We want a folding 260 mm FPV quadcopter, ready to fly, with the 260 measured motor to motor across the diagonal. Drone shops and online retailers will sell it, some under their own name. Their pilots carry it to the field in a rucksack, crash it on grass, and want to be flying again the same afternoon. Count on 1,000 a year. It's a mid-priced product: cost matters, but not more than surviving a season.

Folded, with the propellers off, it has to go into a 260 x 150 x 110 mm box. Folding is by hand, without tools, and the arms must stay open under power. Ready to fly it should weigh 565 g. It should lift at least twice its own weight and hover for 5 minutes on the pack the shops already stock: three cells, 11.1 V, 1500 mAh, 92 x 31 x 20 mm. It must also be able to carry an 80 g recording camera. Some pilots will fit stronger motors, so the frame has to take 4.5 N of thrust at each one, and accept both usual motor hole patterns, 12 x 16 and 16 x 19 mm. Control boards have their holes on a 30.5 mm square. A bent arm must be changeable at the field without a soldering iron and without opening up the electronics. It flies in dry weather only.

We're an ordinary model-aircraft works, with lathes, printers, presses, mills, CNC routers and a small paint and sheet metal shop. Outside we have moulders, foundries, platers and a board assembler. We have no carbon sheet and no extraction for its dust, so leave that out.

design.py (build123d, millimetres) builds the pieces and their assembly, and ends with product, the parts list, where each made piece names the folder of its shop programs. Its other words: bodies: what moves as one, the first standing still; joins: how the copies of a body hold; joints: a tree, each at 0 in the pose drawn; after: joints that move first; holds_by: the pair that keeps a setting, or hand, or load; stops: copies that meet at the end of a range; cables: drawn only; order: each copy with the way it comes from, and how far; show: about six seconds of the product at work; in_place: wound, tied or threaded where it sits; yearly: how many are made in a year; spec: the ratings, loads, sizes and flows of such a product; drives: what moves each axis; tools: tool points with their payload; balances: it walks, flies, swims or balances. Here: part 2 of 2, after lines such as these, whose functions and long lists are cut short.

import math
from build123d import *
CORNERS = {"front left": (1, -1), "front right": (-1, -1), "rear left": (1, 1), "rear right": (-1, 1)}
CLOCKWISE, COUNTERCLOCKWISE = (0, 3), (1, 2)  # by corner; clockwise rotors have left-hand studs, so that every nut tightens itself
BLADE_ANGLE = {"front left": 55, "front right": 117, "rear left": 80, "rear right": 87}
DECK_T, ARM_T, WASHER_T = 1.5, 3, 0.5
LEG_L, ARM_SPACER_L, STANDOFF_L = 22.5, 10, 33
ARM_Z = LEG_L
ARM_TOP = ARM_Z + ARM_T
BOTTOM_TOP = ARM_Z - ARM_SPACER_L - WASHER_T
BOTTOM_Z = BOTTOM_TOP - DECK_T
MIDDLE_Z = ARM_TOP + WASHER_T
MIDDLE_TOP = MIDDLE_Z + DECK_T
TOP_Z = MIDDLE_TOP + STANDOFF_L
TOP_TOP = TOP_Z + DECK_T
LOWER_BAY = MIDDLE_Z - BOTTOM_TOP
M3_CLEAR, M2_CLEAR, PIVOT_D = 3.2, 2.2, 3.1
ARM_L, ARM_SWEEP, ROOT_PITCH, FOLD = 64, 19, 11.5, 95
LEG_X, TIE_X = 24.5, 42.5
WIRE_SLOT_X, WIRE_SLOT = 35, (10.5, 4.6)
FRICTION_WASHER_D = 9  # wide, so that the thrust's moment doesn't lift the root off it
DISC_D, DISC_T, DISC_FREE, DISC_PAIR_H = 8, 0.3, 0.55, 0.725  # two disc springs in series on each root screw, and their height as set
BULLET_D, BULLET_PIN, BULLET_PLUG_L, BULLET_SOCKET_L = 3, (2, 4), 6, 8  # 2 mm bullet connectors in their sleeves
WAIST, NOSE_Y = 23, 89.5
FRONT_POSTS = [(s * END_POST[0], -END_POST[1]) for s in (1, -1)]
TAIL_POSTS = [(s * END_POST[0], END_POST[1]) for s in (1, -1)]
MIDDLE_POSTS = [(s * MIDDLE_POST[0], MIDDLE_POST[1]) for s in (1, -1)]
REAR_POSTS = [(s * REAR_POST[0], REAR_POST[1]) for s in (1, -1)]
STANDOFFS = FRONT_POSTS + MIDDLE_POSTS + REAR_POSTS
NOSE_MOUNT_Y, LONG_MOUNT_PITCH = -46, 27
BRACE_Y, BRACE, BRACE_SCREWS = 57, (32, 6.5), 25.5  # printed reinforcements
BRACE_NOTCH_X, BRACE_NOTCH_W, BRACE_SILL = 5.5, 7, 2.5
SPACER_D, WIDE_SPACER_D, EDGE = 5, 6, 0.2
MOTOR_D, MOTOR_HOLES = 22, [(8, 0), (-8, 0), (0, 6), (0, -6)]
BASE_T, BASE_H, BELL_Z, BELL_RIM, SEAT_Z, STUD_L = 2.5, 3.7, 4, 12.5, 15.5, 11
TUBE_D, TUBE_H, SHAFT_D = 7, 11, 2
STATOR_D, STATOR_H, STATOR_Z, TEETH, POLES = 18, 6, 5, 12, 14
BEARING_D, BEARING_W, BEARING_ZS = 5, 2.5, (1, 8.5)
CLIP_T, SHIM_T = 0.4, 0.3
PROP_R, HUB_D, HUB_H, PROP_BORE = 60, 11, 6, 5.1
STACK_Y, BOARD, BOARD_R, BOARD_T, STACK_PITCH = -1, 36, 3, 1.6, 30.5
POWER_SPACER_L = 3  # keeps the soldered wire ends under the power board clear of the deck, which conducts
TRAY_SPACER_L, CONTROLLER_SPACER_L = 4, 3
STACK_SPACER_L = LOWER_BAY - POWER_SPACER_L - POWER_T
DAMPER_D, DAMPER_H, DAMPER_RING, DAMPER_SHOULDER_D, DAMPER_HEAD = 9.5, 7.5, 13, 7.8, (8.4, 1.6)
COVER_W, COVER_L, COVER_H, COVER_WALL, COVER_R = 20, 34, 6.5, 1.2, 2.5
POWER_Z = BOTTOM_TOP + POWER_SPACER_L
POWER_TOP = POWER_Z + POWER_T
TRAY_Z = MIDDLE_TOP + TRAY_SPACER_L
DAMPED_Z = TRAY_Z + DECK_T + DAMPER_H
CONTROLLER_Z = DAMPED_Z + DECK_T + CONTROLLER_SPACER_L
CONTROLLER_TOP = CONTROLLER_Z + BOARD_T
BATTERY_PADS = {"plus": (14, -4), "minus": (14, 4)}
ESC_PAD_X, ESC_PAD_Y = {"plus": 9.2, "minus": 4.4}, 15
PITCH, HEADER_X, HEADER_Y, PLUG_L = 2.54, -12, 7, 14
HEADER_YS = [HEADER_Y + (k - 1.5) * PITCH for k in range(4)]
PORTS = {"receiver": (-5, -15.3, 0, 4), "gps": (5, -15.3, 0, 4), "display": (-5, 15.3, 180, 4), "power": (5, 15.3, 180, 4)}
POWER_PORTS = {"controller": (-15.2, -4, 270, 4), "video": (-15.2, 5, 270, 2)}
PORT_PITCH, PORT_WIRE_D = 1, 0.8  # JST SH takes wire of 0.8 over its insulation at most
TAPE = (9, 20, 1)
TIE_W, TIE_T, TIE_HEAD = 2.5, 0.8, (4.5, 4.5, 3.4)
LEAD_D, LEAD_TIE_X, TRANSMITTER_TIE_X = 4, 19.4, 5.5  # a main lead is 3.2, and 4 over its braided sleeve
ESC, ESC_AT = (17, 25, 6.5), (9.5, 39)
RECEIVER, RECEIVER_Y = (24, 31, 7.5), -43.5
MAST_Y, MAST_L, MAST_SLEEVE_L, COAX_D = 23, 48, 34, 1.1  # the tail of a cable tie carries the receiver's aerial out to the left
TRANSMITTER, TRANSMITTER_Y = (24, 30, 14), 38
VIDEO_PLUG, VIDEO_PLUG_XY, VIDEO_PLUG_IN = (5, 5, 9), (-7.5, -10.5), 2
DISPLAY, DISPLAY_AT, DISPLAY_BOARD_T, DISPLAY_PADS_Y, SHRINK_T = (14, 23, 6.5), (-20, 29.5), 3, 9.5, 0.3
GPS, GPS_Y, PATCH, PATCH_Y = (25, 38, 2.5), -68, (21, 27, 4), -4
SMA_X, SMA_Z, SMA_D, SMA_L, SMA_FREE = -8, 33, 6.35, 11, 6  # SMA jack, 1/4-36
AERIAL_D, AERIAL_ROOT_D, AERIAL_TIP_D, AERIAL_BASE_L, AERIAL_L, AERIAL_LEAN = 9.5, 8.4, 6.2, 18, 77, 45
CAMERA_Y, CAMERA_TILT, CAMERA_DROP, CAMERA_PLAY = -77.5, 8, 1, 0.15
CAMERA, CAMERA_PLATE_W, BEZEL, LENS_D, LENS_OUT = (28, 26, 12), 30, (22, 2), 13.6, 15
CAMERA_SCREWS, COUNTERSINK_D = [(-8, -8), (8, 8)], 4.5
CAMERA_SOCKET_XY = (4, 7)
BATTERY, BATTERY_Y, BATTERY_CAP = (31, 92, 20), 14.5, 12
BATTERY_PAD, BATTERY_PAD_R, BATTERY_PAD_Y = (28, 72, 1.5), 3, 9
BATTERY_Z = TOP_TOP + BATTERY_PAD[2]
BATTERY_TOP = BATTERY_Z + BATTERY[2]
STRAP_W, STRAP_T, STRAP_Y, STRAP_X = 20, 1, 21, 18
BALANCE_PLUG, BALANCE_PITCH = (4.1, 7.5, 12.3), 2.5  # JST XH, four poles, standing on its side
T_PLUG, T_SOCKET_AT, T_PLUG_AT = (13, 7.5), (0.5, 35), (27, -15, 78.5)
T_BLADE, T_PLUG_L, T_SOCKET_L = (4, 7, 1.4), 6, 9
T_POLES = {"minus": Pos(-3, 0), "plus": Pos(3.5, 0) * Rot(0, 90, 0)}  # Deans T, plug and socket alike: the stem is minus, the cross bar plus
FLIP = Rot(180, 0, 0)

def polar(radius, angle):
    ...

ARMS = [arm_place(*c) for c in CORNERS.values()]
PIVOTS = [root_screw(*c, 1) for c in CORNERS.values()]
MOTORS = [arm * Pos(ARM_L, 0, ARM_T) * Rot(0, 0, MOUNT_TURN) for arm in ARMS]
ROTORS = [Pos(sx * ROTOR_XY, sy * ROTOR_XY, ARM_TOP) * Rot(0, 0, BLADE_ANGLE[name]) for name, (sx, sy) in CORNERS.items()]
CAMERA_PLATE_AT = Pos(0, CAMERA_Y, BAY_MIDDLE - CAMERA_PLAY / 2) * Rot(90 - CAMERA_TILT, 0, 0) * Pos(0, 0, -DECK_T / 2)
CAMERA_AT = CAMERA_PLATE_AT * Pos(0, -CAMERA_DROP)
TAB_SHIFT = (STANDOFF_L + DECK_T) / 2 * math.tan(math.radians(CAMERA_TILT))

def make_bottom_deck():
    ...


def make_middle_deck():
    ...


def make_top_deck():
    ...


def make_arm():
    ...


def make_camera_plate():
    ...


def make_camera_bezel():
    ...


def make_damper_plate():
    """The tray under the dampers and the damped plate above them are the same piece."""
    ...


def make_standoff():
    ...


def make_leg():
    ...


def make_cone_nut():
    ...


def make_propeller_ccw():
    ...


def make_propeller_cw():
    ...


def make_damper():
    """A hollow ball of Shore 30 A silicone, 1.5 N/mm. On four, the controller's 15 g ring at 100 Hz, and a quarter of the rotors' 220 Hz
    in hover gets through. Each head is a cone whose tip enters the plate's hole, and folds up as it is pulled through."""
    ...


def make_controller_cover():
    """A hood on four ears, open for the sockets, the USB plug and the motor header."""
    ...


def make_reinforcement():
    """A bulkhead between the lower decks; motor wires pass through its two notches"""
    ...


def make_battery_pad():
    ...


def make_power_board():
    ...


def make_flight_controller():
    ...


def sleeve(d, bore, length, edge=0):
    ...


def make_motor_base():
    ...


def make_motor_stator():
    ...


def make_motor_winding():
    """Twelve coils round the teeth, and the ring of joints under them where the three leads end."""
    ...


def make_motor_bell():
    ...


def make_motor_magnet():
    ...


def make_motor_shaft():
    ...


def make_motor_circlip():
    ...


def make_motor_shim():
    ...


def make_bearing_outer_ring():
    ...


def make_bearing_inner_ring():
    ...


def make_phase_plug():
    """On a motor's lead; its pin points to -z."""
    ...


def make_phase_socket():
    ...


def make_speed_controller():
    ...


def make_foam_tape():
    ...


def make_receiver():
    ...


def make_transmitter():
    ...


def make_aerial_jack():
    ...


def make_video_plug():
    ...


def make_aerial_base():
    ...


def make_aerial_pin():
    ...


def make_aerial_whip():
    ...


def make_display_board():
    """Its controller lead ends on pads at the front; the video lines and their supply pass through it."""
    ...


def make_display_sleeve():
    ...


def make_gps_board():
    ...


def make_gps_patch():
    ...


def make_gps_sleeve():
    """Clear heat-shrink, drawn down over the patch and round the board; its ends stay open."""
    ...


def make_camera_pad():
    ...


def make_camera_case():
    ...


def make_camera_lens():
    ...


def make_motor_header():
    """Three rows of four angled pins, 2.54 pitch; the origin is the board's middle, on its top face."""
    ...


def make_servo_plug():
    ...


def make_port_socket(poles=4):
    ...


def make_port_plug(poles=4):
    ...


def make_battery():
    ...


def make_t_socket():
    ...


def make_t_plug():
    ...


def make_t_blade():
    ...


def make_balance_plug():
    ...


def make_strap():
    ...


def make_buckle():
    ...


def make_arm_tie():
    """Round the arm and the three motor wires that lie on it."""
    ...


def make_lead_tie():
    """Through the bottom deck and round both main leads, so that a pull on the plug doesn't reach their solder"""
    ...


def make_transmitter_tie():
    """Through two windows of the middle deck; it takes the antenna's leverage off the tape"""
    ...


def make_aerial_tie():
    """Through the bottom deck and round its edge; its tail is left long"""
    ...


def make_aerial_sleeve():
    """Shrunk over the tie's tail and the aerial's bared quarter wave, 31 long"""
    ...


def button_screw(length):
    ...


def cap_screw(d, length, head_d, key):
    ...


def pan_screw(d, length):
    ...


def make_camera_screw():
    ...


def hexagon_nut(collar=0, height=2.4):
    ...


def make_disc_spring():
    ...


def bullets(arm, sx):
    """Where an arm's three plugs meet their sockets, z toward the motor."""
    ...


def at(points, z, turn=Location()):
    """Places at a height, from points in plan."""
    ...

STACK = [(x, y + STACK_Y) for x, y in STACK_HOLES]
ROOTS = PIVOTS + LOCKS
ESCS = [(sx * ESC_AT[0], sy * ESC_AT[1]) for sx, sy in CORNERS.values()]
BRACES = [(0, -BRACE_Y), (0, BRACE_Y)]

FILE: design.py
CONTROLLER_AT = Pos(0, STACK_Y, CONTROLLER_TOP)
PORT_PLACES = {name: Pos(x, y + STACK_Y, z) * Rot(0, 0, turn) for ports, z in ((PORTS, CONTROLLER_TOP), (POWER_PORTS, POWER_TOP)) for name, (x, y, turn, _) in ports.items()}
FOUR_POLE = [place for name, place in PORT_PLACES.items() if name != "video"]
BULLETS = [bullets(arm, sx) for arm, (sx, _) in zip(ARMS, CORNERS.values())]
DISCS_Z = BOTTOM_Z - WASHER_T - DISC_PAIR_H / 2
MAST_AT = Pos(WAIST, MAST_Y, BOTTOM_Z)
GPS_Z = TOP_TOP + TAPE[2] + SHRINK_T
SHELF_Z = MIDDLE_TOP + TAPE[2]
JACK_AT = Pos(SMA_X, TRANSMITTER_Y + TRANSMITTER[1] / 2, SMA_Z) * Rot(-90, 0, 0)
KNUCKLE_AT = JACK_AT * Pos(0, 0, SMA_FREE + AERIAL_BASE_L)
VIDEO_PLUG_AT = Pos(0, TRANSMITTER_Y, SHELF_Z + TRANSMITTER[2] - VIDEO_PLUG_IN) * Pos(*VIDEO_PLUG_XY)
CAMERA_PLUG_AT = CAMERA_AT * Pos(*CAMERA_SOCKET_XY, VIDEO_PLUG_IN - CAMERA[2]) * FLIP
SOCKET_AT = Pos(T_SOCKET_AT[0], T_SOCKET_AT[1] + T_SOCKET_L, BATTERY_TOP + T_PLUG[1] / 2) * Rot(0, 0, 180)
PLUG_AT = Pos(*T_PLUG_AT) * Rot(0, 0, -8) * Rot(-20, 0, 0) * Rot(0, 22, 0)
BALANCE_AT = Pos((BATTERY[0] + BALANCE_PLUG[0]) / 2, -29, TOP_TOP)
TAPES = at(ESCS, BOTTOM_TOP) + at([(0, RECEIVER_Y)], MIDDLE_TOP, Rot(0, 0, 90)) + at([(0, TRANSMITTER_Y)], MIDDLE_TOP, Rot(0, 0, 90)) \
    + at([(DISPLAY_AT[0] + 2, DISPLAY_AT[1])], MIDDLE_TOP) + at([(0, GPS_Y)], TOP_TOP)

if __name__ == "__main__":
    arm, standoff, leg = make_arm(), make_standoff(), make_leg()
    propeller_cw, propeller_ccw, cone_nut = make_propeller_cw(), make_propeller_ccw(), make_cone_nut()
    damper, damper_plate, reinforcement = make_damper(), make_damper_plate(), make_reinforcement()
    base, stator, winding, bell, magnet = make_motor_base(), make_motor_stator(), make_motor_winding(), make_motor_bell(), make_motor_magnet()
    shaft, circlip, shim, outer_ring, inner_ring = make_motor_shaft(), make_motor_circlip(), make_motor_shim(), make_bearing_outer_ring(), make_bearing_inner_ring()
    esc, tape, tie, servo_plug, port_socket, port_plug, blade = make_speed_controller(), make_foam_tape(), make_arm_tie(), make_servo_plug(), make_port_socket(), make_port_plug(), make_t_blade()
    short_screw, long_screw, root_bolt, motor_screw = button_screw(6), button_screw(22), cap_screw(3, 25, 5.5, 2.5), cap_screw(2, 6, 3.8, 1.5)
    arm_spacer, deck_spacer, stack_spacer = sleeve(WIDE_SPACER_D, M3_CLEAR, ARM_SPACER_L, EDGE), sleeve(SPACER_D, 3, LOWER_BAY, EDGE), sleeve(WIDE_SPACER_D, 3, STACK_SPACER_L, EDGE)
    friction_washer, disc, phase_plug, phase_socket, video_plug = sleeve(FRICTION_WASHER_D, M3_CLEAR, WASHER_T), make_disc_spring(), make_phase_plug(), make_phase_socket(), make_video_plug()
    stack_screw, controller_screw, tapping_screw, camera_screw = button_screw(25), pan_screw(3, 10), pan_screw(2.9, 9.5), make_camera_screw()
    washer, motor_washer, nut, lock_nut = sleeve(7, M3_CLEAR, WASHER_T), sleeve(5, M2_CLEAR, 0.3), hexagon_nut(), hexagon_nut(1.6)
    power_spacer, tray_spacer, controller_spacer = sleeve(WIDE_SPACER_D, M3_CLEAR, POWER_SPACER_L), sleeve(WIDE_SPACER_D, M3_CLEAR, TRAY_SPACER_L), hexagon_nut(height=CONTROLLER_SPACER_L)
    hub, cone = Pos(0, 0, SEAT_Z + HUB_H / 2), Pos(0, 0, SEAT_Z + HUB_H)
    assembly = Compound(children=[
        Pos(0, 0, BOTTOM_Z) * make_bottom_deck(),  # Bottom deck-1
        Pos(0, 0, MIDDLE_Z) * make_middle_deck(),  # Middle deck-1
        Pos(0, 0, TOP_Z) * make_top_deck(),  # Top deck-1
        *[place * standoff for place in at(STANDOFFS, MIDDLE_TOP)],  # Standoff
        *[place * deck_spacer for place in at(FRONT_POSTS + TAIL_POSTS, BOTTOM_TOP)],  # Deck spacer
        *[place * deck_spacer for place in at(MIDDLE_POSTS, BOTTOM_TOP)],  # Waist spacer
        *[place * long_screw for place in at(FRONT_POSTS + MIDDLE_POSTS + TAIL_POSTS, BOTTOM_Z, FLIP)],  # Deck screw
        *[place * lock_nut for place in at(TAIL_POSTS, MIDDLE_TOP)],  # Tail nut
        *[place * short_screw for place in at(STANDOFFS, TOP_TOP) + at(REAR_POSTS, MIDDLE_Z, FLIP)],  # Standoff screw
        *[place * reinforcement for place in at(BRACES, BOTTOM_TOP)],  # Reinforcement
        *[place * Pos(s * BRACE_SCREWS / 2, 0) * tapping_screw for place in at(BRACES, BOTTOM_Z, FLIP) for s in (1, -1)],  # Reinforcement screw
        *[place * arm for place in ARMS],  # Arm
        *[place * Pos(LEG_X, 0, -LEG_L) * leg for place in ARMS],  # Leg
        *[place * Pos(LEG_X, 0, ARM_T) * short_screw for place in ARMS],  # Leg screw
        *[place * Pos(TIE_X, 0) * tie for place in ARMS],  # Cable tie
        *[place * arm_spacer for place in at(ROOTS, BOTTOM_TOP + WASHER_T)],  # Arm spacer
        *[place * washer for place in at(ROOTS, BOTTOM_TOP)],  # Spacer washer
        *[place * friction_washer for place in at(ROOTS, ARM_TOP)],  # Friction washer
        *[place * washer for place in at(ROOTS, MIDDLE_TOP) + at(ROOTS, BOTTOM_Z - WASHER_T)],  # Root washer
        *[place * root_bolt for place in at(ROOTS, MIDDLE_TOP + WASHER_T)],  # Root screw
        *[place * disc for place in at(ROOTS, DISCS_Z) + at(ROOTS, DISCS_Z, FLIP)],  # Disc spring
        *[place * lock_nut for place in at(ROOTS, DISCS_Z - DISC_PAIR_H / 2, FLIP)],  # Root nut
        *[place * base for place in MOTORS],  # Motor base
        *[place * stator for place in MOTORS],  # Motor stator
        *[place * winding for place in MOTORS],  # Motor winding
        *[place * Pos(0, 0, z) * outer_ring for place in MOTORS for z in BEARING_ZS],  # Bearing outer ring
        *[place * Pos(0, 0, z) * inner_ring for place in ROTORS for z in BEARING_ZS],  # Bearing inner ring
        *[ROTORS[k] * bell for k in CLOCKWISE],  # Motor bell CW
        *[ROTORS[k] * bell for k in COUNTERCLOCKWISE],  # Motor bell CCW
        *[place * Rot(0, 0, 360 * k / POLES) * magnet for place in ROTORS for k in range(POLES)],  # Motor magnet
        *[place * shaft for place in ROTORS],  # Motor shaft
        *[place * Pos(0, 0, TUBE_H) * shim for place in ROTORS],  # Motor shim
        *[place * Pos(0, 0, BEARING_ZS[0] - CLIP_T) * circlip for place in ROTORS],  # Motor circlip
        *[place * Pos(x, y, -ARM_T - 0.3) * motor_washer for place in MOTORS for x, y in MOTOR_HOLES],  # Motor washer
        *[place * Pos(x, y, -ARM_T - 0.3) * FLIP * motor_screw for place in MOTORS for x, y in MOTOR_HOLES],  # Motor screw
        *[place * phase_plug for places in BULLETS for place in places],  # Phase plug
        *[place * phase_socket for places in BULLETS for place in places],  # Phase socket
        ROTORS[0] * hub * propeller_cw,  # Green propeller CW-1
        ROTORS[1] * hub * propeller_ccw,  # Green propeller CCW-1
        ROTORS[2] * hub * propeller_ccw,  # Orange propeller CCW-1
        ROTORS[3] * hub * propeller_cw,  # Orange propeller CW-1
        *[ROTORS[k] * cone * cone_nut for k in CLOCKWISE],  # Black cone nut
        *[ROTORS[k] * cone * cone_nut for k in COUNTERCLOCKWISE],  # Silver cone nut
        Pos(0, STACK_Y, POWER_Z) * make_power_board(),  # Power board-1
        Pos(LEAD_TIE_X, STACK_Y, BOTTOM_Z) * make_lead_tie(),  # Lead tie-1
        *[place * power_spacer for place in at(STACK, BOTTOM_TOP)],  # Power board spacer
        *[place * stack_spacer for place in at(STACK, POWER_TOP)],  # Stack spacer
        *[place * tray_spacer for place in at(STACK, MIDDLE_TOP)],  # Tray spacer
        *[place * controller_spacer for place in at(STACK, DAMPED_Z + DECK_T)],  # Controller spacer
        *[place * stack_screw for place in at(STACK, BOTTOM_Z, FLIP)],  # Stack screw
        *[place * controller_screw for place in at(STACK, DAMPED_Z, FLIP)],  # Controller screw
        *[place * nut for place in at(STACK, CONTROLLER_TOP + COVER_WALL)],  # Stack nut
        *[place * nut for place in at(STACK, TRAY_Z + DECK_T)],  # Tray nut
        *[Pos(0, STACK_Y, z) * damper_plate for z in (TRAY_Z, DAMPED_Z)],  # Damper plate
        *[Pos(0, STACK_Y, DAMPED_Z - DAMPER_H / 2) * Pos(*polar(DAMPER_RING, 90 * k)) * damper for k in range(4)],  # Damper
        Pos(0, STACK_Y, CONTROLLER_Z) * make_flight_controller(),  # Flight controller-1
        CONTROLLER_AT * make_controller_cover(),  # Controller cover-1
        CONTROLLER_AT * make_motor_header(),  # Motor header-1
        *[CONTROLLER_AT * Pos(HEADER_X, y) * servo_plug for y in HEADER_YS],  # Servo plug
        *[place * port_socket for place in FOUR_POLE],  # Port socket
        *[place * port_plug for place in FOUR_POLE],  # Port plug
        PORT_PLACES["video"] * make_port_socket(2),  # Video supply socket-1
        PORT_PLACES["video"] * make_port_plug(2),  # Video supply plug-1
        *[place * tape for place in TAPES],  # Foam tape
        *[place * esc for place in at(ESCS, BOTTOM_TOP + TAPE[2])],  # Speed controller
        Pos(0, RECEIVER_Y, SHELF_Z) * make_receiver(),  # Receiver-1
        MAST_AT * make_aerial_tie(),  # Aerial tie-1
        MAST_AT * Pos(MAST_L, 0, DECK_T) * make_aerial_sleeve(),  # Aerial sleeve-1
        Pos(0, TRANSMITTER_Y, SHELF_Z) * make_transmitter(),  # Video transmitter-1
        Pos(TRANSMITTER_TIE_X, TRANSMITTER_Y, MIDDLE_Z) * make_transmitter_tie(),  # Transmitter tie-1
        JACK_AT * make_aerial_jack(),  # Antenna jack-1
        *[place * video_plug for place in (VIDEO_PLUG_AT, CAMERA_PLUG_AT)],  # Video plug
        JACK_AT * Pos(0, 0, SMA_FREE) * make_aerial_base(),  # Antenna base-1
        KNUCKLE_AT * make_aerial_pin(),  # Antenna pin-1
        KNUCKLE_AT * Rot(AERIAL_LEAN, 0, 0) * make_aerial_whip(),  # Antenna whip-1
        Pos(*DISPLAY_AT, SHELF_Z) * make_display_board(),  # OSD board-1
        Pos(*DISPLAY_AT, SHELF_Z) * make_display_sleeve(),  # OSD sleeve-1
        Pos(0, GPS_Y, GPS_Z) * make_gps_board(),  # GPS board-1
        Pos(0, GPS_Y + PATCH_Y, GPS_Z + GPS[2]) * make_gps_patch(),  # GPS patch-1
        Pos(0, GPS_Y, GPS_Z) * make_gps_sleeve(),  # GPS sleeve-1
        Pos(0, CAMERA_Y + TAB_SHIFT, TOP_Z) * make_camera_pad(),  # Camera pad-1
        CAMERA_PLATE_AT * make_camera_plate(),  # Camera plate-1
        CAMERA_AT * Pos(0, 0, DECK_T) * make_camera_bezel(),  # Camera bezel-1
        CAMERA_AT * make_camera_case(),  # Camera case-1
        CAMERA_AT * make_camera_lens(),  # Camera lens-1
        *[CAMERA_AT * Pos(x, y, DECK_T + BEZEL[1]) * camera_screw for x, y in CAMERA_SCREWS],  # Camera screw
        Pos(0, BATTERY_PAD_Y, TOP_TOP) * make_battery_pad(),  # Battery pad-1
        Pos(0, BATTERY_Y, BATTERY_Z) * make_battery(),  # Battery-1
        SOCKET_AT * make_t_socket(),  # Battery socket-1
        BALANCE_AT * make_balance_plug(),  # Balance plug-1
        Pos(0, STRAP_Y) * make_strap(),  # Strap-1
        Pos(0, STRAP_Y) * make_buckle(),  # Strap buckle-1
        PLUG_AT * make_t_plug(),  # Power plug-1
        *[PLUG_AT * place * blade for place in T_POLES.values()],  # Power plug blade
    ])


# ================================================================ wiring
# Rails
#   Pack, 11.1 V: battery, 14 AWG, T plug, power board, whose leads run in braided polyester sleeves. 10.5 A in hover, for 7 minutes; 26 A at full throttle, for 14 N of thrust;
#     48 A at the speed controllers' limit. The T plug is the main switch and stands unplugged while the craft is parked; to fly,
#     the pack's socket is drawn out from under the strap and pushed onto it. Disarming or loss of signal stops the motors.
#     Like every racing pack it has no protection board, and its motor branches no fuses, since one that opened would drop the craft.
#   Motors: 20 AWG to each 12 A speed controller, soldered to the power board on the bench; then three phase wires, with bullet
#     connectors under the arm, so that a motor is changed or reversed from outside. The controllers sense the rotor by back EMF.
#   Video, 11.1 V, 0.35 A behind a 1.1 A resettable fuse and 150 uH with 220 uF (corner 0.9 kHz; a twentieth of the 8 kHz ripple passes):
#     power board J6, grey twin lead, OSD; from there to the camera and the transmitter, each with its own ground.
#   5 V, 0.26 A of 2 A: the power board's step-down converter, which loses 0.2 W; J7, flight controller J6; from there receiver, GPS
#     and OSD. The speed controllers' own regulators are not connected. On the bench USB feeds this rail, and a diode ahead of the
#     converter keeps it off the pack's.
#   3.3 V, 60 mA: the flight controller's regulator, for its processor and its gyroscope and accelerometer.
# Signals
#   The four-pole leads have ground (black) on pin 1 and 5 V (red) on pin 2; the one between the two boards joins like pins.
#   Throttle: header J1 to each speed controller. Receiver (PPM): J2. GPS (UART 2): J3. OSD (UART 1): J4.
#   Composite video: camera, the OSD's input, its output, transmitter.
#   Pack voltage, divided by 11, and the buzzer's drive: power board J7 to flight controller J6. At 10.5 V the buzzer and the OSD warn,
#     at 9.9 V the controller brings the craft down on all four rotors, and it sounds until the pack is unplugged.
#     The speed controllers' own cut-offs are switched off.
#   Radio: the receiver's coaxial lead runs out along the aerial tie, whose last 31 mm, 17 clear of the decks, are the aerial.
INSULATION = {"black": "#1c1c1e", "red": "#d8382c", "orange": "#f08a30", "brown": "#6a3420", "yellow": "#d8c048", "white": "#e8e8e8", "grey": "#7c7c80", "blue": "#3060c0"}


def wire(d, colour, points, first=None, last=None, bodies=()):
    """A wire through points, tangent to its neighbours at each; the first points may lie on other bodies than the frame."""
    points = [Vector(p) for p in points]
    chords = [(b - a).normalized() for a, b in zip(points, points[1:])]
    ways = [Vector(first) if first else chords[0], *[a + b for a, b in zip(chords, chords[1:])], Vector(last) if last else chords[-1]]
    on = [*bodies, *["frame"] * (len(points) - len(bodies))]
    return {"d": d, "finish": f"{INSULATION[colour]} plastic", "through": [[b, [round(v, 2) for v in p], [round(v, 3) for v in w.normalized()]] for b, p, w in zip(on, points, ways)]}


def on(place, *point):
    return (place * Pos(*point)).position


def toward(place, *way):
    return on(place, *way) - place.position


def motor_wires(name, arm, bullets, sx, sy):
    """Along the top of the arm, down through its slot and past the leg to the plugs; from the sockets between the root spacers,
    and in a slack loop to the controller."""
    wires, body = [], f"{name} arm"
    for k, bullet in zip((-1, 0, 1), bullets):
        y, z, inward = 1.35 * k * sx, 1.4 * k, toward(bullet, 0, 0, -1)
        along = [(ARM_L - 6.6, y, ARM_T + 2.8), (ARM_L - 11.5, y, ARM_T + 1.1), (TIE_X + 1, y, ARM_T + 0.75), (WIRE_SLOT_X + 5, y, ARM_T + 0.7),
                 (WIRE_SLOT_X, y, 1.4), (WIRE_SLOT_X - 3.5, y + sx * 1.3, -2.3), (LEG_X + 1, y + sx * 5.3, -3.2)]
        lead = [*[on(arm, *p) for p in along], on(bullet, 0, 0, BULLET_PLUG_L)]
        wires.append(wire(1.3, "black", lead, last=inward, bodies=[body] * len(lead)))
        x = BRACE_NOTCH_X + 1.4 * k
        root = [on(bullet, 0, 0, -BULLET_SOCKET_L), on(arm, 0, y, -4.2 - 1.2 * (k == 0)), on(arm, -4.5, y - sx * sy * 1.5, -4.8 + z / 2)]
        inside = [(sx * (x + 3), sy * 67.5, 17.5 + z / 2), (sx * x, sy * BRACE_Y, 17.3), (sx * x, sy * (ESC_AT[1] + ESC[1] / 2), 16.7)]
        wires.append(wire(1.3, "black", root + inside, inward, (0, -sy, 0), [body] * len(root)))
    return wires


def servo_lead(slot, sx, sy):
    """From a plug on the flight controller, out round the right side and in between the lower decks."""
    y, wires = STACK_Y + HEADER_YS[slot], []
    lift = 1.2 * (slot % 2 == 0)
    for k, colour in zip((-1, 0, 1), ("brown", "red", "orange")):
        out = 1.15 * k
        points = [(HEADER_X - PLUG_L, y, CONTROLLER_TOP + (k + 1.5) * PITCH), (-31 - 0.7 * out, y - 0.8, 43.4 + k), (-27.2 - out, y * 0.7 - 4.5, 36), (-25.2 - out, y * 0.7 - 9.5, 29.5)]
        if sy < 0:
            points += [(-24.8 - out, -19 + 2 * slot, 22.6 + lift), (-19.5, -29.5 - out, 22 + lift), (sx * ESC_AT[0] - 3, -31 - out, ESC_TOP)]
            if sx > 0:
                points.insert(-1, (-6, -31 - out, 23))
        else:
            points += [(-23 - out / 2, -8.5 - out, 22.9 + lift), (-14, -9 - out, 23 + lift), (-5 + out + 2 * sx, 0, 23.2 + lift), (sx * 3.5 - 2 + out, 17, 23), (sx * ESC_AT[0] + out, 30, ESC_TOP)]
        wires.append(wire(1.1, colour, points, first=(-1, 0, 0)))
    return wires


def ribbon(d, colours, points, across, **ends):
    """Wires side by side."""
    middle = (len(colours) - 1) / 2
    return [wire(d, colour, [Vector(p) + Vector(across) * (k - middle) * (d + 0.05) for p in points], **ends) for k, colour in enumerate(colours)]


def contacts(port):
    """Where the cores leave a JST SH plug, from pin 1 on."""
    poles = {**PORTS, **POWER_PORTS}[port][3]
    return [on(PORT_PLACES[port], (k - (poles - 1) / 2) * PORT_PITCH, -3.7, 1.5) for k in range(poles)]


def port_lead(port, colours, points, last, far_port=None):
    """Cores from a JST SH plug, the first on pin 1. A point is x, y, z and the angle in plan from the first core to the last."""
    wires = []
    for k, colour in enumerate(colours):
        aside = (k - (len(colours) - 1) / 2) * PORT_PITCH
        way = [contacts(port)[k], *[Vector(x, y, z) + Vector(polar(aside, angle)) for x, y, z, angle in points]]
        if far_port:
            way.append(contacts(far_port)[k])
        wires.append(wire(PORT_WIRE_D, colour, way, toward(PORT_PLACES[port], 0, -1, 0), last))
    return wires


POLARITY = {"plus": "red", "minus": "black"}
ESC_TOP = BOTTOM_TOP + TAPE[2] + ESC[2]
PACK_ENDS = {pole: on(SOCKET_AT * Pos(place.position), 0, T_SOCKET_L, -1.4) for pole, place in T_POLES.items()}

OSD_X, OSD_FRONT, OSD_REAR = DISPLAY_AT[0], DISPLAY_AT[1] - DISPLAY_PADS_Y, DISPLAY_AT[1] + DISPLAY_PADS_Y
OSD_UNDER = SHELF_Z + SHRINK_T
OSD_TOP = OSD_UNDER + DISPLAY_BOARD_T
MAST_Z = BOTTOM_TOP + TIE_T + COAX_D / 2
VIDEO_LEAD = ("yellow", "red", "black")
CABLES = [
    *[w for (name, corner), arm, places in zip(CORNERS.items(), ARMS, BULLETS) for w in motor_wires(name, arm, places, *corner)],
    *[wire(1.8, POLARITY[pole], [(sx * x, STACK_Y + sy * ESC_PAD_Y, POWER_TOP + 0.9), (sx * (x + 1.5), sy * (ESC_AT[1] - ESC[1] / 2), POWER_TOP + 0.7)], (0, sy, 0), (0, sy, 0))
      for sx, sy in CORNERS.values() for pole, x in ESC_PAD_X.items()],
    *[wire(LEAD_D, POLARITY[pole], [(x, y + STACK_Y, POWER_TOP + LEAD_D / 2), (LEAD_TIE_X + 0.3, y + STACK_Y, POWER_TOP + LEAD_D / 2 + 0.05), (25.5, 0.7 * y + STACK_Y, POWER_TOP + 3.5),
                                    (27.8, 0.65 * y + STACK_Y, 30), (27, 0.65 * y + 8.5, 48), (27.5 - y / 3, y / 2 + 8, 64), on(PLUG_AT * T_POLES[pole], 0, T_PLUG_L, 0)], (1, 0, 0), toward(PLUG_AT, 0, -1, 0))
      for pole, (x, y) in BATTERY_PADS.items()],
    wire(3.6, POLARITY["plus"], [(-17.3, -23, 71), (-18.3, -21, 81), (-13, -14, 87.6), (-4.5, 0, 85.7), (-2.5, STRAP_Y - 8, 85.3), (-2.6, STRAP_Y + 8, 85.3), PACK_ENDS["plus"]], (-0.1, 0, 1), (0, 1, 0.1)),
    wire(3.6, POLARITY["minus"], [(-17.3, -29.5, 66), (-18.6, -29, 80.5), (-12, -22.5, 88.2), (-1.5, -3, 86.3), (1.1, STRAP_Y - 8, 85.3), (1.6, STRAP_Y + 8, 85.3), PACK_ENDS["minus"]], (-0.1, 0.1, 1), (0.3, 1, 0.1)),
    *[wire(0.9, colour, [on(BALANCE_AT, 0, BALANCE_PLUG[1] / 2, BALANCE_PLUG[2] / 2 + (k - 1.5) * BALANCE_PITCH), on(BALANCE_AT, -1.8, 15, 8 + k)], (0, 1, 0), (-0.3, 1, 0))
      for k, colour in enumerate(("black", "yellow", "blue", "red"))],
    *[w for slot, corner in enumerate(((1, -1), (-1, -1), (1, 1), (-1, 1))) for w in servo_lead(slot, *corner)],
    *port_lead("receiver", ("black", "red", "white"), [(-5, -24, 44, 0), (-5, -24, 36, 0), (-5, RECEIVER_Y + RECEIVER[1] / 2, 32.5, 0)], (0, -1, 0)),
    *port_lead("gps", ("black", "red", "yellow", "orange"), [(4, -30, 50, 0), (1, -40, 55.5, 0), (0, -43.5, 61, 0), (0, GPS_Y + GPS[1] / 2, GPS_Z + 1.3, 0)], (0, -1, 0)),
    *port_lead("display", ("black", "red", "yellow", "white"), [(-8, 21.5, 46.5, 180), (-16.5, 21, 41, 180), (OSD_X + 1, OSD_FRONT, OSD_TOP, 180)], (0, 0, -1)),
    # The lead between the boards makes half a turn as it rises behind the dampers
    *port_lead("controller", ("black", "red", "yellow", "blue"), [(-21.3, -5, 20.9, -90), (-18.9, -5, 23.3, -90), (-11, -3.5, 21.6, -65), (-4, 2.5, 21.5, -25), (-3, 8.5, 25, 0), (-2, 12.6, 28.5, 0),
                                                                  (-1, 16.5, 28.9, 0), (0.5, 19.5, 32, 0), (2, 19.7, 37, 90), (3.6, 20.3, 42, 180), (5, 20.8, 45.5, 180)], (0, -1, 0), "power"),
    *port_lead("video", ("grey", "grey"), [(-22.5, 8, POWER_TOP + 1.7, 180), (-24.5, 17, 19.5, 180), (-24.7, 23.5, 22.5, 180), (-24.7, OSD_FRONT, OSD_UNDER, 180)], (0, -0.2, 1)),
    *ribbon(1, VIDEO_LEAD, [on(CAMERA_PLUG_AT, 0, 0, VIDEO_PLUG[2]), (6, -46, 50), (8.5, -30, 55.5), (4, 5, 56.5), (-9, 22, 55.5), (-17, 34, 46), (OSD_X + 3, OSD_REAR, OSD_TOP)], (1, 0, 0),
            first=toward(CAMERA_PLUG_AT, 0, 0, 1), last=(0, 0, -1)),
    *ribbon(1, VIDEO_LEAD, [on(VIDEO_PLUG_AT, -1, 2.5, 5), (-9, 42, 45), (-7, 50, 50), (-9, 45.5, 55.5), (-17.5, 39.5, 51), (OSD_X - 1, OSD_REAR, 40), (OSD_X - 1, OSD_REAR, OSD_TOP)], (1, 0, 0), first=(0, 1, 0), last=(0, 0, -1)),
    wire(COAX_D, "grey", [(9, RECEIVER_Y + RECEIVER[1] / 2, 30), (10, -17, 28.8), (13.5, -7, 28.8), (18, 2, 29), (19, 6.5, 26.5), (20.5, 13, 20), (22, MAST_Y - 3, 15), (WAIST + 6, MAST_Y, MAST_Z + 0.1),
                          (WAIST + MAST_L - MAST_SLEEVE_L, MAST_Y, MAST_Z), (WAIST + MAST_L, MAST_Y, MAST_Z)], (0, 1, 0)),
]


# ================================================================ product
def copies(name, *numbers):
    return [f"{name}-{n}" for n in numbers]


def first(name, count):
    return copies(name, *range(1, count + 1))


def share(name, n, each):
    """The copies of the n-th arm, where each arm has so many."""
    return copies(name, *range((n - 1) * each + 1, n * each + 1))


def stator_parts(n):
    return [f"Motor base-{n}", f"Motor stator-{n}", f"Motor winding-{n}", *share("Bearing outer ring", n, 2)]


def rotor_parts(n):
    return [BELLS[n - 1], f"Motor shaft-{n}", f"Motor shim-{n}", f"Motor circlip-{n}", *share("Bearing inner ring", n, 2), *share("Motor magnet", n, POLES)]


def put(parts, way=(0, 0, 1), travel=30):
    return {"put": parts, "from": list(way), "travel": travel}


def park(name, outward):
    """The rotor's turn that lays its blades so many degrees outward of the cross axis."""
    sx, sy = CORNERS[name]
    return round((outward - sx * sy * BLADE_ANGLE[name]) % 180)


NUMBERED = list(enumerate(CORNERS, 1))
PROPELLERS = ["Green propeller CW-1", "Green propeller CCW-1", "Orange propeller CCW-1", "Orange propeller CW-1"]
BELLS = ["Motor bell CW-1", "Motor bell CCW-1", "Motor bell CCW-2", "Motor bell CW-2"]
CONE_NUTS = ["Black cone nut-1", "Silver cone nut-1", "Silver cone nut-2", "Black cone nut-2"]
BELOW = (0, 0, -1)
LOOK = toward(CAMERA_AT, 0, 0, 1)
GPS_PLUG_WAY = [[0, NOSE_MOUNT_Y - STACK_Y + BOARD / 2, 0], [-PORTS["gps"][0], 0, 0], [0, 0, STANDOFF_L]]
MOTOR = "brushless outrunner motor 1806, 2300 KV, 11.1 V, 12 A peak, N42SH magnets, M5 stud, sold as a pair of one left-hand and one right-hand"
FRAME_PLATE = {"material": "aluminium 7075-T6", "finish": "#1b1b1d anodised"}  # hard anodised, since the folds' screws and washers run on it
SMALL_PLATE = {"material": "phenolic laminate", "finish": "#1b1b1d plastic"}
ALLOY = "aluminium 6061-T6"
BLACK_STEEL = "blackened steel"
PACK = "lithium polymer battery 3S 11.1 V 1500 mAh 35C with T socket and balance lead"
AERIAL = "whip antenna 5.8 GHz 2 dBi, hinged, SMA"
VIDEO = "video transmitter 5.8 GHz 200 mW, 7 to 24 V, SMA"
GPS_MODULE = "GPS module 5 V 50 mA with ceramic patch, sleeved"
FPV_CAMERA = "cased FPV camera 700 TVL 12 V 0.8 W, M12 lens"


def thread(male, d, pitch, start, end):
    return {"male": male, "d": d, "pitch": pitch, "from": list(start), "to": list(end)}


def unit(name, material, finish, grams, *threads, **more):
    return {"bought": name, "material": material, "finish": finish, "grams": grams, **({"threads": list(threads)} if threads else {}), **more}


def nylon_nut(colour):
    return unit("nylon hexagon nut M3", "PA6", f"{colour} plastic", 0.05, thread(False, 3, 0.5, (0, 0, 0), (0, 0, 2.4)))


def nylon_spacer(length, colour):
    return {"bought": f"round spacer M3 x {length}, bore 3.2, outside 6, nylon", "material": "PA6", "finish": f"{colour} plastic"}


def threaded_spacer(length, outside, finish, grams):
    return unit(f"aluminium round spacer M3 x {length:g}, threaded, outside {outside}", "aluminium", finish, grams, thread(False, 3, 0.5, (0, 0, 0), (0, 0, length)))


STUD = thread(True, 5, 0.8, (0, 0, SEAT_Z), (0, 0, SEAT_Z + STUD_L))
product = {
    "name": "Folding 260 mm FPV quadcopter",
    "yearly": 1000,
    "pieces": {
        "Bottom deck": {"folder": "bottom_deck", **FRAME_PLATE},
        "Middle deck": {"folder": "middle_deck", **FRAME_PLATE},
        "Top deck": {"folder": "top_deck", **FRAME_PLATE},
        "Arm": {"folder": "arm", **FRAME_PLATE},
        "Camera plate": {"folder": "camera_plate", **SMALL_PLATE},
        "Camera bezel": {"folder": "camera_bezel", **SMALL_PLATE, "finish": "#2a2a2d plastic"},
        "Damper plate": {"folder": "damper_plate", **SMALL_PLATE},
        "Standoff": {"folder": "standoff", "material": ALLOY, "finish": "#c0283c anodised"},
        "Leg": {"folder": "leg", "material": ALLOY, "finish": "#c0283c anodised"},
        "Silver cone nut": {"folder": "cone_nut_right", "material": ALLOY, "finish": "aluminium"},
        "Black cone nut": {"folder": "cone_nut_left", "material": ALLOY, "finish": "black anodised"},
        "Green propeller CW": {"folder": "propeller_cw", "material": "PA6-GF30", "finish": "#45d477 plastic"},
        "Green propeller CCW": {"folder": "propeller_ccw", "material": "PA6-GF30", "finish": "#45d477 plastic"},
        "Orange propeller CW": {"folder": "propeller_cw", "material": "PA6-GF30", "finish": "#ff8048 plastic"},
        "Orange propeller CCW": {"folder": "propeller_ccw", "material": "PA6-GF30", "finish": "#ff8048 plastic"},
        "Damper": {"folder": "damper", "material": "silicone", "finish": "#3c78b8 rubber"},
        "Controller cover": {"folder": "controller_cover", "material": "PC", "finish": "#bcb448 plastic"},
        "Reinforcement": {"folder": "reinforcement", "material": "ABS", "finish": "black plastic"},
        "Battery pad": {"folder": "battery_pad", "material": "foam", "finish": "black foam"},
        "Power board": {"folder": "power_board", "material": "FR4", "finish": "black plastic"},
        "Flight controller": {"folder": "flight_controller", "material": "FR4", "finish": "#b8a83c plastic"},
        # Steel screws in tapped metal are set with medium thread locker, and nylon nuts with locking varnish; neither is a piece
        "Deck screw": {"bought": "ISO7380 M3x22", "finish": BLACK_STEEL},
        "Standoff screw": {"bought": "ISO7380 M3x6", "finish": BLACK_STEEL},
        "Leg screw": {"bought": "ISO7380 M3x6", "finish": BLACK_STEEL},
        "Tail nut": {"bought": "ISO10511 M3", "finish": BLACK_STEEL},
        "Reinforcement screw": {"bought": "TAPPING 2.9x9.5", "finish": BLACK_STEEL},
        "Root screw": {"bought": "ISO4762 M3x25", "finish": BLACK_STEEL},
        "Disc spring": unit("disc spring 8 x 3.2 x 0.3, free height 0.55, 104 N at 0.36", "stainless spring steel 301", "steel", 0.1, flexible=True),
        "Arm spacer": unit(f"aluminium round spacer M3 x {ARM_SPACER_L}, plain, outside {WIDE_SPACER_D}", "aluminium", "aluminium", 0.54),
        "Deck spacer": threaded_spacer(LOWER_BAY, SPACER_D, "aluminium", 0.52),
        "Waist spacer": threaded_spacer(LOWER_BAY, SPACER_D, "black anodised", 0.52),
        "Stack spacer": threaded_spacer(STACK_SPACER_L, WIDE_SPACER_D, "black anodised", 0.55),
        "Spacer washer": {"bought": "NYLON M3", "finish": "black plastic"},
        "Root washer": {"bought": "ISO7089 M3"},
        "Root nut": {"bought": "ISO10511 M3"},
        "Friction washer": unit(f"plastic washer M3, 3.2 x {FRICTION_WASHER_D} x {WASHER_T}, wide, nylon", "PA6", "black plastic", 0.03),
        "Camera pad": {"bought": "FOOT 6x1.5", "finish": "black rubber"},
        "Motor screw": {"bought": "ISO4762 M2x6", "finish": BLACK_STEEL},
        "Motor washer": {"bought": "ISO7089 M2", "finish": BLACK_STEEL},
        "Camera screw": {"bought": "ISO10642 M2x8", "finish": BLACK_STEEL},
        "Stack screw": {"bought": "ISO7380 M3x25", "finish": BLACK_STEEL},
        "Controller screw": unit("nylon pan head screw M3x10", "PA6", "black plastic", 0.14, thread(True, 3, 0.5, (0, 0, 0), (0, 0, -10))),
        "Stack nut": nylon_nut("black"),
        "Tray nut": nylon_nut("white"),
        "Power board spacer": nylon_spacer(POWER_SPACER_L, "black"),
        "Tray spacer": nylon_spacer(TRAY_SPACER_L, "white"),
        "Controller spacer": unit(f"nylon hexagon spacer M3 x {CONTROLLER_SPACER_L}, threaded", "PA6", "black plastic", 0.07, thread(False, 3, 0.5, (0, 0, 0), (0, 0, CONTROLLER_SPACER_L))),
        "Cable tie": unit("cable tie 2.5 x 100, nylon, 80 N", "pa66", "natural white nylon", 0.3, flexible=True),
        "Lead tie": unit("cable tie 2.5 x 100, nylon, 80 N", "pa66", "black plastic", 0.2, flexible=True),
        "Transmitter tie": unit("cable tie 2.5 x 160, nylon, 80 N", "pa66", "natural white nylon", 0.3, flexible=True),
        "Aerial tie": unit("cable tie 2.5 x 100, nylon, 80 N", "pa66", "black plastic", 0.2, flexible=True),
        "Aerial sleeve": unit("heat-shrink tube 4.8, polyolefin", "HDPE", "black plastic", 0.15, flexible=True),
        "Foam tape": unit("double-sided foam tape pad 9 x 20 x 1", "foam", "black foam", 0.05),
        "Motor base": unit(MOTOR, "aluminium 7075-T6", "#26272a anodised", 2.1, *[thread(False, 2, 0.4, (x, y, 0), (x, y, BASE_T)) for x, y in MOTOR_HOLES]),
        "Motor stator": unit(MOTOR, "electrical steel M270-35A", "dark grey paint", 4.8),
        "Motor winding": unit(MOTOR, "copper", "copper", 4.2),
        # An aluminium cap and a steel flux ring, drawn as one
        "Motor bell CW": unit(MOTOR, "aluminium and steel", "#26272a anodised", 4.9, {**STUD, "left": True}),
        "Motor bell CCW": unit(MOTOR, "aluminium and steel", "#26272a anodised", 4.9, STUD),
        "Motor magnet": unit(MOTOR, "neodymium", "nickel", 0.17),
        "Motor shaft": unit(MOTOR, "stainless steel 420", "steel", 0.38),
        "Motor shim": unit(MOTOR, "brass C260", "brass", 0.01),
        "Motor circlip": unit(MOTOR, "spring steel", BLACK_STEEL, 0.02),
        # Shielded ball bearings 2 x 5 x 2.5, drawn without their balls
        "Bearing outer ring": unit(MOTOR, "bearing steel 100Cr6", "steel", 0.13),
        "Bearing inner ring": unit(MOTOR, "bearing steel 100Cr6", "steel", 0.07),
        "Speed controller": unit("brushless speed controller 12 A, 2S to 4S, multirotor firmware, sleeved", "FR4", "#2c1618 plastic", 10),
        "Phase plug": unit("bullet connector 2 mm, male, 20 A, sleeved", "brass C360", "black plastic", 0.2),
        "Phase socket": unit("bullet connector 2 mm, female, 20 A, sleeved", "brass C360", "black plastic", 0.2),
        "Motor header": unit("pin header 3x4, 2.54 mm pitch, angled", "PBT-GF30", "black plastic", 1),
        "Servo plug": unit("servo plug, 3 poles, 2.54 mm pitch", "PBT-GF30", "black plastic", 0.4),
        "Port socket": unit("JST SH socket SM04B-SRSS-TB", "PA6", "white plastic", 0.1),
        "Port plug": unit("JST SH plug SHR-04V-S-B", "PA6", "white plastic", 0.05),
        "Video supply socket": unit("JST SH socket SM02B-SRSS-TB", "PA6", "white plastic", 0.06),
        "Video supply plug": unit("JST SH plug SHR-02V-S-B", "PA6", "white plastic", 0.03),
        "Receiver": unit("radio receiver 2.4 GHz, PPM, 5 V 50 mA, coaxial aerial lead", "ABS", "black plastic", 8),
        "Video transmitter": unit(VIDEO, "aluminium and FR4", "#d8d4d4 plastic", 20),
        "Antenna jack": unit(VIDEO, "brass C360", "gold", 2.5, thread(True, SMA_D, 0.706, (0, 0, 2), (0, 0, SMA_L))),
        "Video plug": unit("camera lead plug, 3 poles, 1.5 mm pitch, angled", "PA6", "#d9cf9a plastic", 0.3),
        "Antenna base": unit(AERIAL, "PC and brass", "#2c2d30 plastic", 4.5, thread(False, SMA_D, 0.706, (0, 0, 0), (0, 0, SMA_L - SMA_FREE))),
        "Antenna pin": unit(AERIAL, "stainless steel 304", "steel", 0.2),
        "Antenna whip": unit(AERIAL, "TPE", "#2c2d30 plastic", 5),
        "OSD board": unit("on-screen display module 5 V 100 mA, sleeved", "FR4", "#3a423c plastic", 3.5),
        "OSD sleeve": unit("on-screen display module 5 V 100 mA, sleeved", "PVC", "clear", 0.4),
        "GPS board": unit(GPS_MODULE, "FR4", "#b4b0b2 plastic", 7),
        "GPS patch": unit(GPS_MODULE, "ceramic", "#ece6dc plastic", 10),
        "GPS sleeve": unit(GPS_MODULE, "PVC", "clear", 0.8),
        "Camera case": unit(FPV_CAMERA, "ABS", "#222225 plastic", 11, thread(False, 12, 0.5, (0, 0, 0), (0, 0, 7)), *[thread(False, 2, 0.4, (x, y, 0), (x, y, -6)) for x, y in CAMERA_SCREWS]),
        "Camera lens": unit(FPV_CAMERA, "glass and ABS", "#18181a plastic", 4, thread(True, 12, 0.5, (0, 0, 0), (0, 0, 7))),
        "Battery": unit(PACK, "lithium polymer", "#b6b8ba plastic", 125),
        "Battery socket": unit(PACK, "PA6", "#7c2c38 plastic", 2.5),
        "Balance plug": unit(PACK, "PA6", "#b83844 plastic", 0.6),
        "Power plug": unit("T plug, male, 50 A", "PA6", "#6c1c28 plastic", 0.8),
        "Power plug blade": unit("T plug, male, 50 A", "brass C260", "gold", 0.33),
        "Strap": unit("hook and loop battery strap 20 x 200 with buckle", "fabric", "#7ddc6e fabric", 3, flexible=True),
        "Strap buckle": unit("hook and loop battery strap 20 x 200 with buckle", "acetal (POM)", "black plastic", 0.8),
    },
    "bodies": {
        "frame": ["Bottom deck-1"],
        **{f"{name} arm": [f"Arm-{n}", f"Leg-{n}", f"Leg screw-{n}", f"Cable tie-{n}", *stator_parts(n), *share("Motor screw", n, 4), *share("Motor washer", n, 4),
                           f"Root screw-{n + 4}", f"Root nut-{n + 4}", f"Arm spacer-{n + 4}", f"Spacer washer-{n + 4}", f"Friction washer-{n + 4}", *copies("Root washer", n + 4, n + 12),
                           *copies("Disc spring", n + 4, n + 12), *share("Phase plug", n, 3), *share("Phase socket", n, 3)] for n, name in NUMBERED},
        **{f"{name} propeller": [*rotor_parts(n), PROPELLERS[n - 1], CONE_NUTS[n - 1]] for n, name in NUMBERED},
    },
    "joins": [
        # The tapes and the pads are self-adhesive
        *[[f"Foam tape-{n}", other, "glue"] for n in range(1, 5) for other in ("Bottom deck-1", f"Speed controller-{n}")],
        *[[f"Foam tape-{n}", other, "glue"] for n, part in ((5, "Receiver-1"), (6, "Video transmitter-1"), (7, "OSD sleeve-1")) for other in ("Middle deck-1", part)],
        ["Foam tape-8", "Top deck-1", "glue"], ["Foam tape-8", "GPS sleeve-1", "glue"], ["Battery pad-1", "Top deck-1", "glue"], ["Camera pad-1", "Top deck-1", "glue"],
        *[[damper, plate, "snap"] for damper in first("Damper", 4) for plate in first("Damper plate", 2)],
        *[[part, "Flight controller-1", "solder"] for part in ("Motor header-1", *first("Port socket", 4))],
        *[[part, "Power board-1", "solder"] for part in ("Port socket-5", "Video supply socket-1")],
        # Plugs are held by the spring of their contacts, and come off by hand
        *[[plug, "Motor header-1", "press"] for plug in first("Servo plug", 4)],
        *[[f"Port plug-{n}", f"Port socket-{n}", "press"] for n in range(1, 6)], ["Video supply plug-1", "Video supply socket-1", "press"],
        ["Video plug-1", "Video transmitter-1", "press"], ["Video plug-2", "Camera case-1", "press"],
        *[[f"Phase plug-{n}", f"Phase socket-{n}", "press"] for n in range(1, 13)],
        ["Aerial tie-1", "Bottom deck-1", "tie"], ["Aerial sleeve-1", "Aerial tie-1", "press"],  # the sleeve is shrunk on
        *[[f"Cable tie-{n}", f"Arm-{n}", "tie"] for n in range(1, 5)],
        ["Lead tie-1", "Bottom deck-1", "tie"], ["Transmitter tie-1", "Middle deck-1", "tie"], ["Transmitter tie-1", "Video transmitter-1", "tie"],
        ["Strap-1", "Battery-1", "tie"], ["Strap-1", "Top deck-1", "tie"],  # closed by hook and loop, and opened for each change of pack
    ],
    "joints": [
        # Each root nut is run down until its disc springs are flat, and back a quarter turn: 104 N a screw, and still 85 N after 0.1 of wear.
        # That holds the arm with 0.8 to 1.1 N m (13 to 17 N at the motor, over 16 times the motor's reaction), and keeps its root
        # shut all round up to 0.45 N m of lift, against 0.29 at full thrust.
        # One arm of a side folds home with its propeller on; for both, the propellers come off first.
        *[{"name": f"{name} fold", "type": "hinge", "on": "frame", "moves": f"{name} arm", "at": [*PIVOTS[n - 1], ARM_Z + ARM_T / 2], "axis": [0, 0, -math.prod(CORNERS[name])],
           "range": [0, FOLD], "after": {f"{other} rotor": park(other, 14) for other in CORNERS}, "holds_by": [f"Friction washer-{n}", f"Arm-{n}"]} for n, name in NUMBERED],
        *[{"name": f"{name} rotor", "type": "hinge", "on": f"{name} arm", "moves": f"{name} propeller", "at": list(on(ROTORS[n - 1], 0, 0, TUBE_H / 2)),
           "axis": [0, 0, math.prod(CORNERS[name])]} for n, name in NUMBERED],
    ],
    "stops": [{"joint": f"{name} fold", "at": end, "between": [f"Root screw-{n + 4}", "Middle deck-1"]} for n, name in NUMBERED for end in (0, FOLD)],
    # 2300 rpm/V is 4.15 mN m/A: 7 A for good and 12 A at most, of which 0.4 A is the idle current; 25,500 rpm unloaded at 11.1 V
    "drives": [{"joint": f"{name} rotor", "by": [f"Motor stator-{n}", BELLS[n - 1]], "rated": 0.027, "peak": 0.048, "speed": 153000} for n, name in NUMBERED],
    "tools": [{"on": "Top deck-1", "at": [0, NOSE_MOUNT_Y, TOP_TOP], "payload_kg": 0.08}],  # a recording camera on a damper plate, in place of the GPS; the pack moves back to balance it
    "balances": True,
    "cables": CABLES,
    "order": [
        # The frame is built upside down. The middle deck lies on a nest that backs the heads of the eight root screws, and every
        # washer, arm and spacer drops over these screws; the lower deck comes on as one unit, whose threaded spacers keep its own screws.
        {"put": ["Middle deck-1"]}, put(copies("Standoff", 5, 6)), put(copies("Standoff screw", 7, 8), BELOW),
        put(first("Root washer", 8)), put(first("Root screw", 8)), put(first("Friction washer", 8), BELOW),
        *[step for n, name in NUMBERED for step in (
            {"group": f"{name} arm", "steps": [
                {"put": [f"Arm-{n}"]}, put([*stator_parts(n), *rotor_parts(n)]), put(share("Motor washer", n, 4), BELOW), put(share("Motor screw", n, 4), BELOW),
                put([f"Leg-{n}"], BELOW), put([f"Leg screw-{n}"]), {"put": [f"Cable tie-{n}"], "in_place": "tied"}]},
            put([f"@{name} arm"], BELOW, 60))],
        put(first("Arm spacer", 8), BELOW), put(first("Spacer washer", 8), BELOW),
        {"group": "power board", "steps": [{"put": ["Power board-1"]}, put(["Port socket-5", "Video supply socket-1"])]},  # the speed controllers and the sleeved main leads are soldered to it here
        {"group": "lower deck", "steps": [
            {"put": ["Bottom deck-1"]},
            put(first("Stack screw", 4), BELOW), put(first("Power board spacer", 4)), put(["@power board"]), put(first("Stack spacer", 4)),
            put(first("Deck screw", 6), BELOW), put([*first("Deck spacer", 4), *first("Waist spacer", 2)]),
            put(first("Reinforcement", 2)), put(first("Reinforcement screw", 4), BELOW, 10),
            put(first("Foam tape", 4)), put(first("Speed controller", 4)), {"put": ["Lead tie-1"], "in_place": "tied"}]},
        put(["@lower deck"], BELOW, 50),
        put(copies("Root washer", *range(9, 17)), BELOW, 10), put(first("Disc spring", 8), BELOW, 10), put(copies("Disc spring", *range(9, 17)), BELOW, 10), put(first("Root nut", 8), BELOW, 10),
        *[put(share(half, n, 3), toward(BULLETS[n - 1][0], 0, 0, 1), 40) for n, _ in NUMBERED for half in ("Phase socket", "Phase plug")],
        # Turned upright
        put(first("Tail nut", 2)), put(first("Standoff", 4)),
        put(["Port plug-5", "Video supply plug-1"], (-1, 0, 0), 12),
        # The dampers' heads are pulled through each plate from its open far side; the controller then drops onto the damped plate's four studs.
        {"group": "tray", "steps": [{"put": ["Damper plate-1"]}, put(first("Damper", 4), travel=15)]},
        put(first("Tray spacer", 4)), put(["@tray"]), put(first("Tray nut", 4)),
        {"group": "damped plate", "steps": [{"put": ["Damper plate-2"]}, put(first("Controller screw", 4), BELOW), put(first("Controller spacer", 4))]},
        put(["@damped plate"]),
        {"group": "controller", "steps": [{"put": ["Flight controller-1"]}, put(["Motor header-1", *first("Port socket", 4)])]},
        put(["@controller"]), put(["Controller cover-1"]), put(first("Stack nut", 4)),
        *[put([plug], (-1, 0, 0), 15) for plug in first("Servo plug", 4)], put(["Port plug-1"], (0, -1, 0), 8), put(copies("Port plug", 3, 4), (0, 1, 0), 8),
        put(copies("Foam tape", 5, 6, 7)), put(["Receiver-1"]), put(["OSD board-1", "OSD sleeve-1"]), put(["Video transmitter-1", "Antenna jack-1"]), put(["Video plug-1"]),
        {"put": ["Aerial tie-1"], "in_place": "tied"}, put(["Aerial sleeve-1"], (1, 0, 0), 40),
        {"put": ["Transmitter tie-1"], "in_place": "tied"},
        put(["Antenna base-1", "Antenna pin-1", "Antenna whip-1"], (0, 1, 0), 40),
        {"group": "camera", "steps": [
            {"put": ["Camera plate-1"]}, put(["Camera case-1", "Camera lens-1"], -LOOK), put(["Camera bezel-1"], LOOK), put(first("Camera screw", 2), LOOK), put(["Video plug-2"], -LOOK)]},
        put(["@camera"], travel=40),
        {"group": "top deck", "steps": [{"put": ["Top deck-1"]}, put(["Camera pad-1"], BELOW)]},
        put(["@top deck"]), put(first("Standoff screw", 6)),
        put(["Foam tape-8"]), put(["GPS board-1", "GPS patch-1", "GPS sleeve-1"]),
        {"put": ["Port plug-2"], "path": GPS_PLUG_WAY},  # the plug of the GPS lead goes down through the top deck's window, and is pushed home from the open side
        put(["Battery pad-1"]), put(["Battery-1", "Battery socket-1", "Balance plug-1"]),
        {"put": ["Strap-1"], "in_place": "threaded"}, put(["Strap buckle-1"]),  # the buckle comes sewn to the strap
        put(["Power plug-1", *first("Power plug blade", 2)], (1, 0, 0)),  # soldered on last, when its leads are cut to length
        put(PROPELLERS), put(CONE_NUTS),
    ],
    "show": [
        {"move": {f"{name} rotor": park(name, 33) for name in CORNERS}, "seconds": 0.5},
        {"move": {f"{name} fold": 55 for name in CORNERS}, "seconds": 1.2},
        {"move": {f"{name} fold": 0 for name in CORNERS}, "seconds": 1.2},
        {"move": {f"{name} rotor": 720 for name in CORNERS}, "seconds": 1},
        {"move": {f"{name} rotor": 3600 for name in CORNERS}, "seconds": 2.5, "steady": True},
    ],
    "spec": {
        "grams": 565, "volts": 11.1,
        "loads": [{"on": f"Motor base-{n}", "newtons": 4.5, "way": [0, 0, 1]} for n in range(1, 5)],  # peak thrust of a rotor on this frame; these propellers give about 3.5 N
    },
}
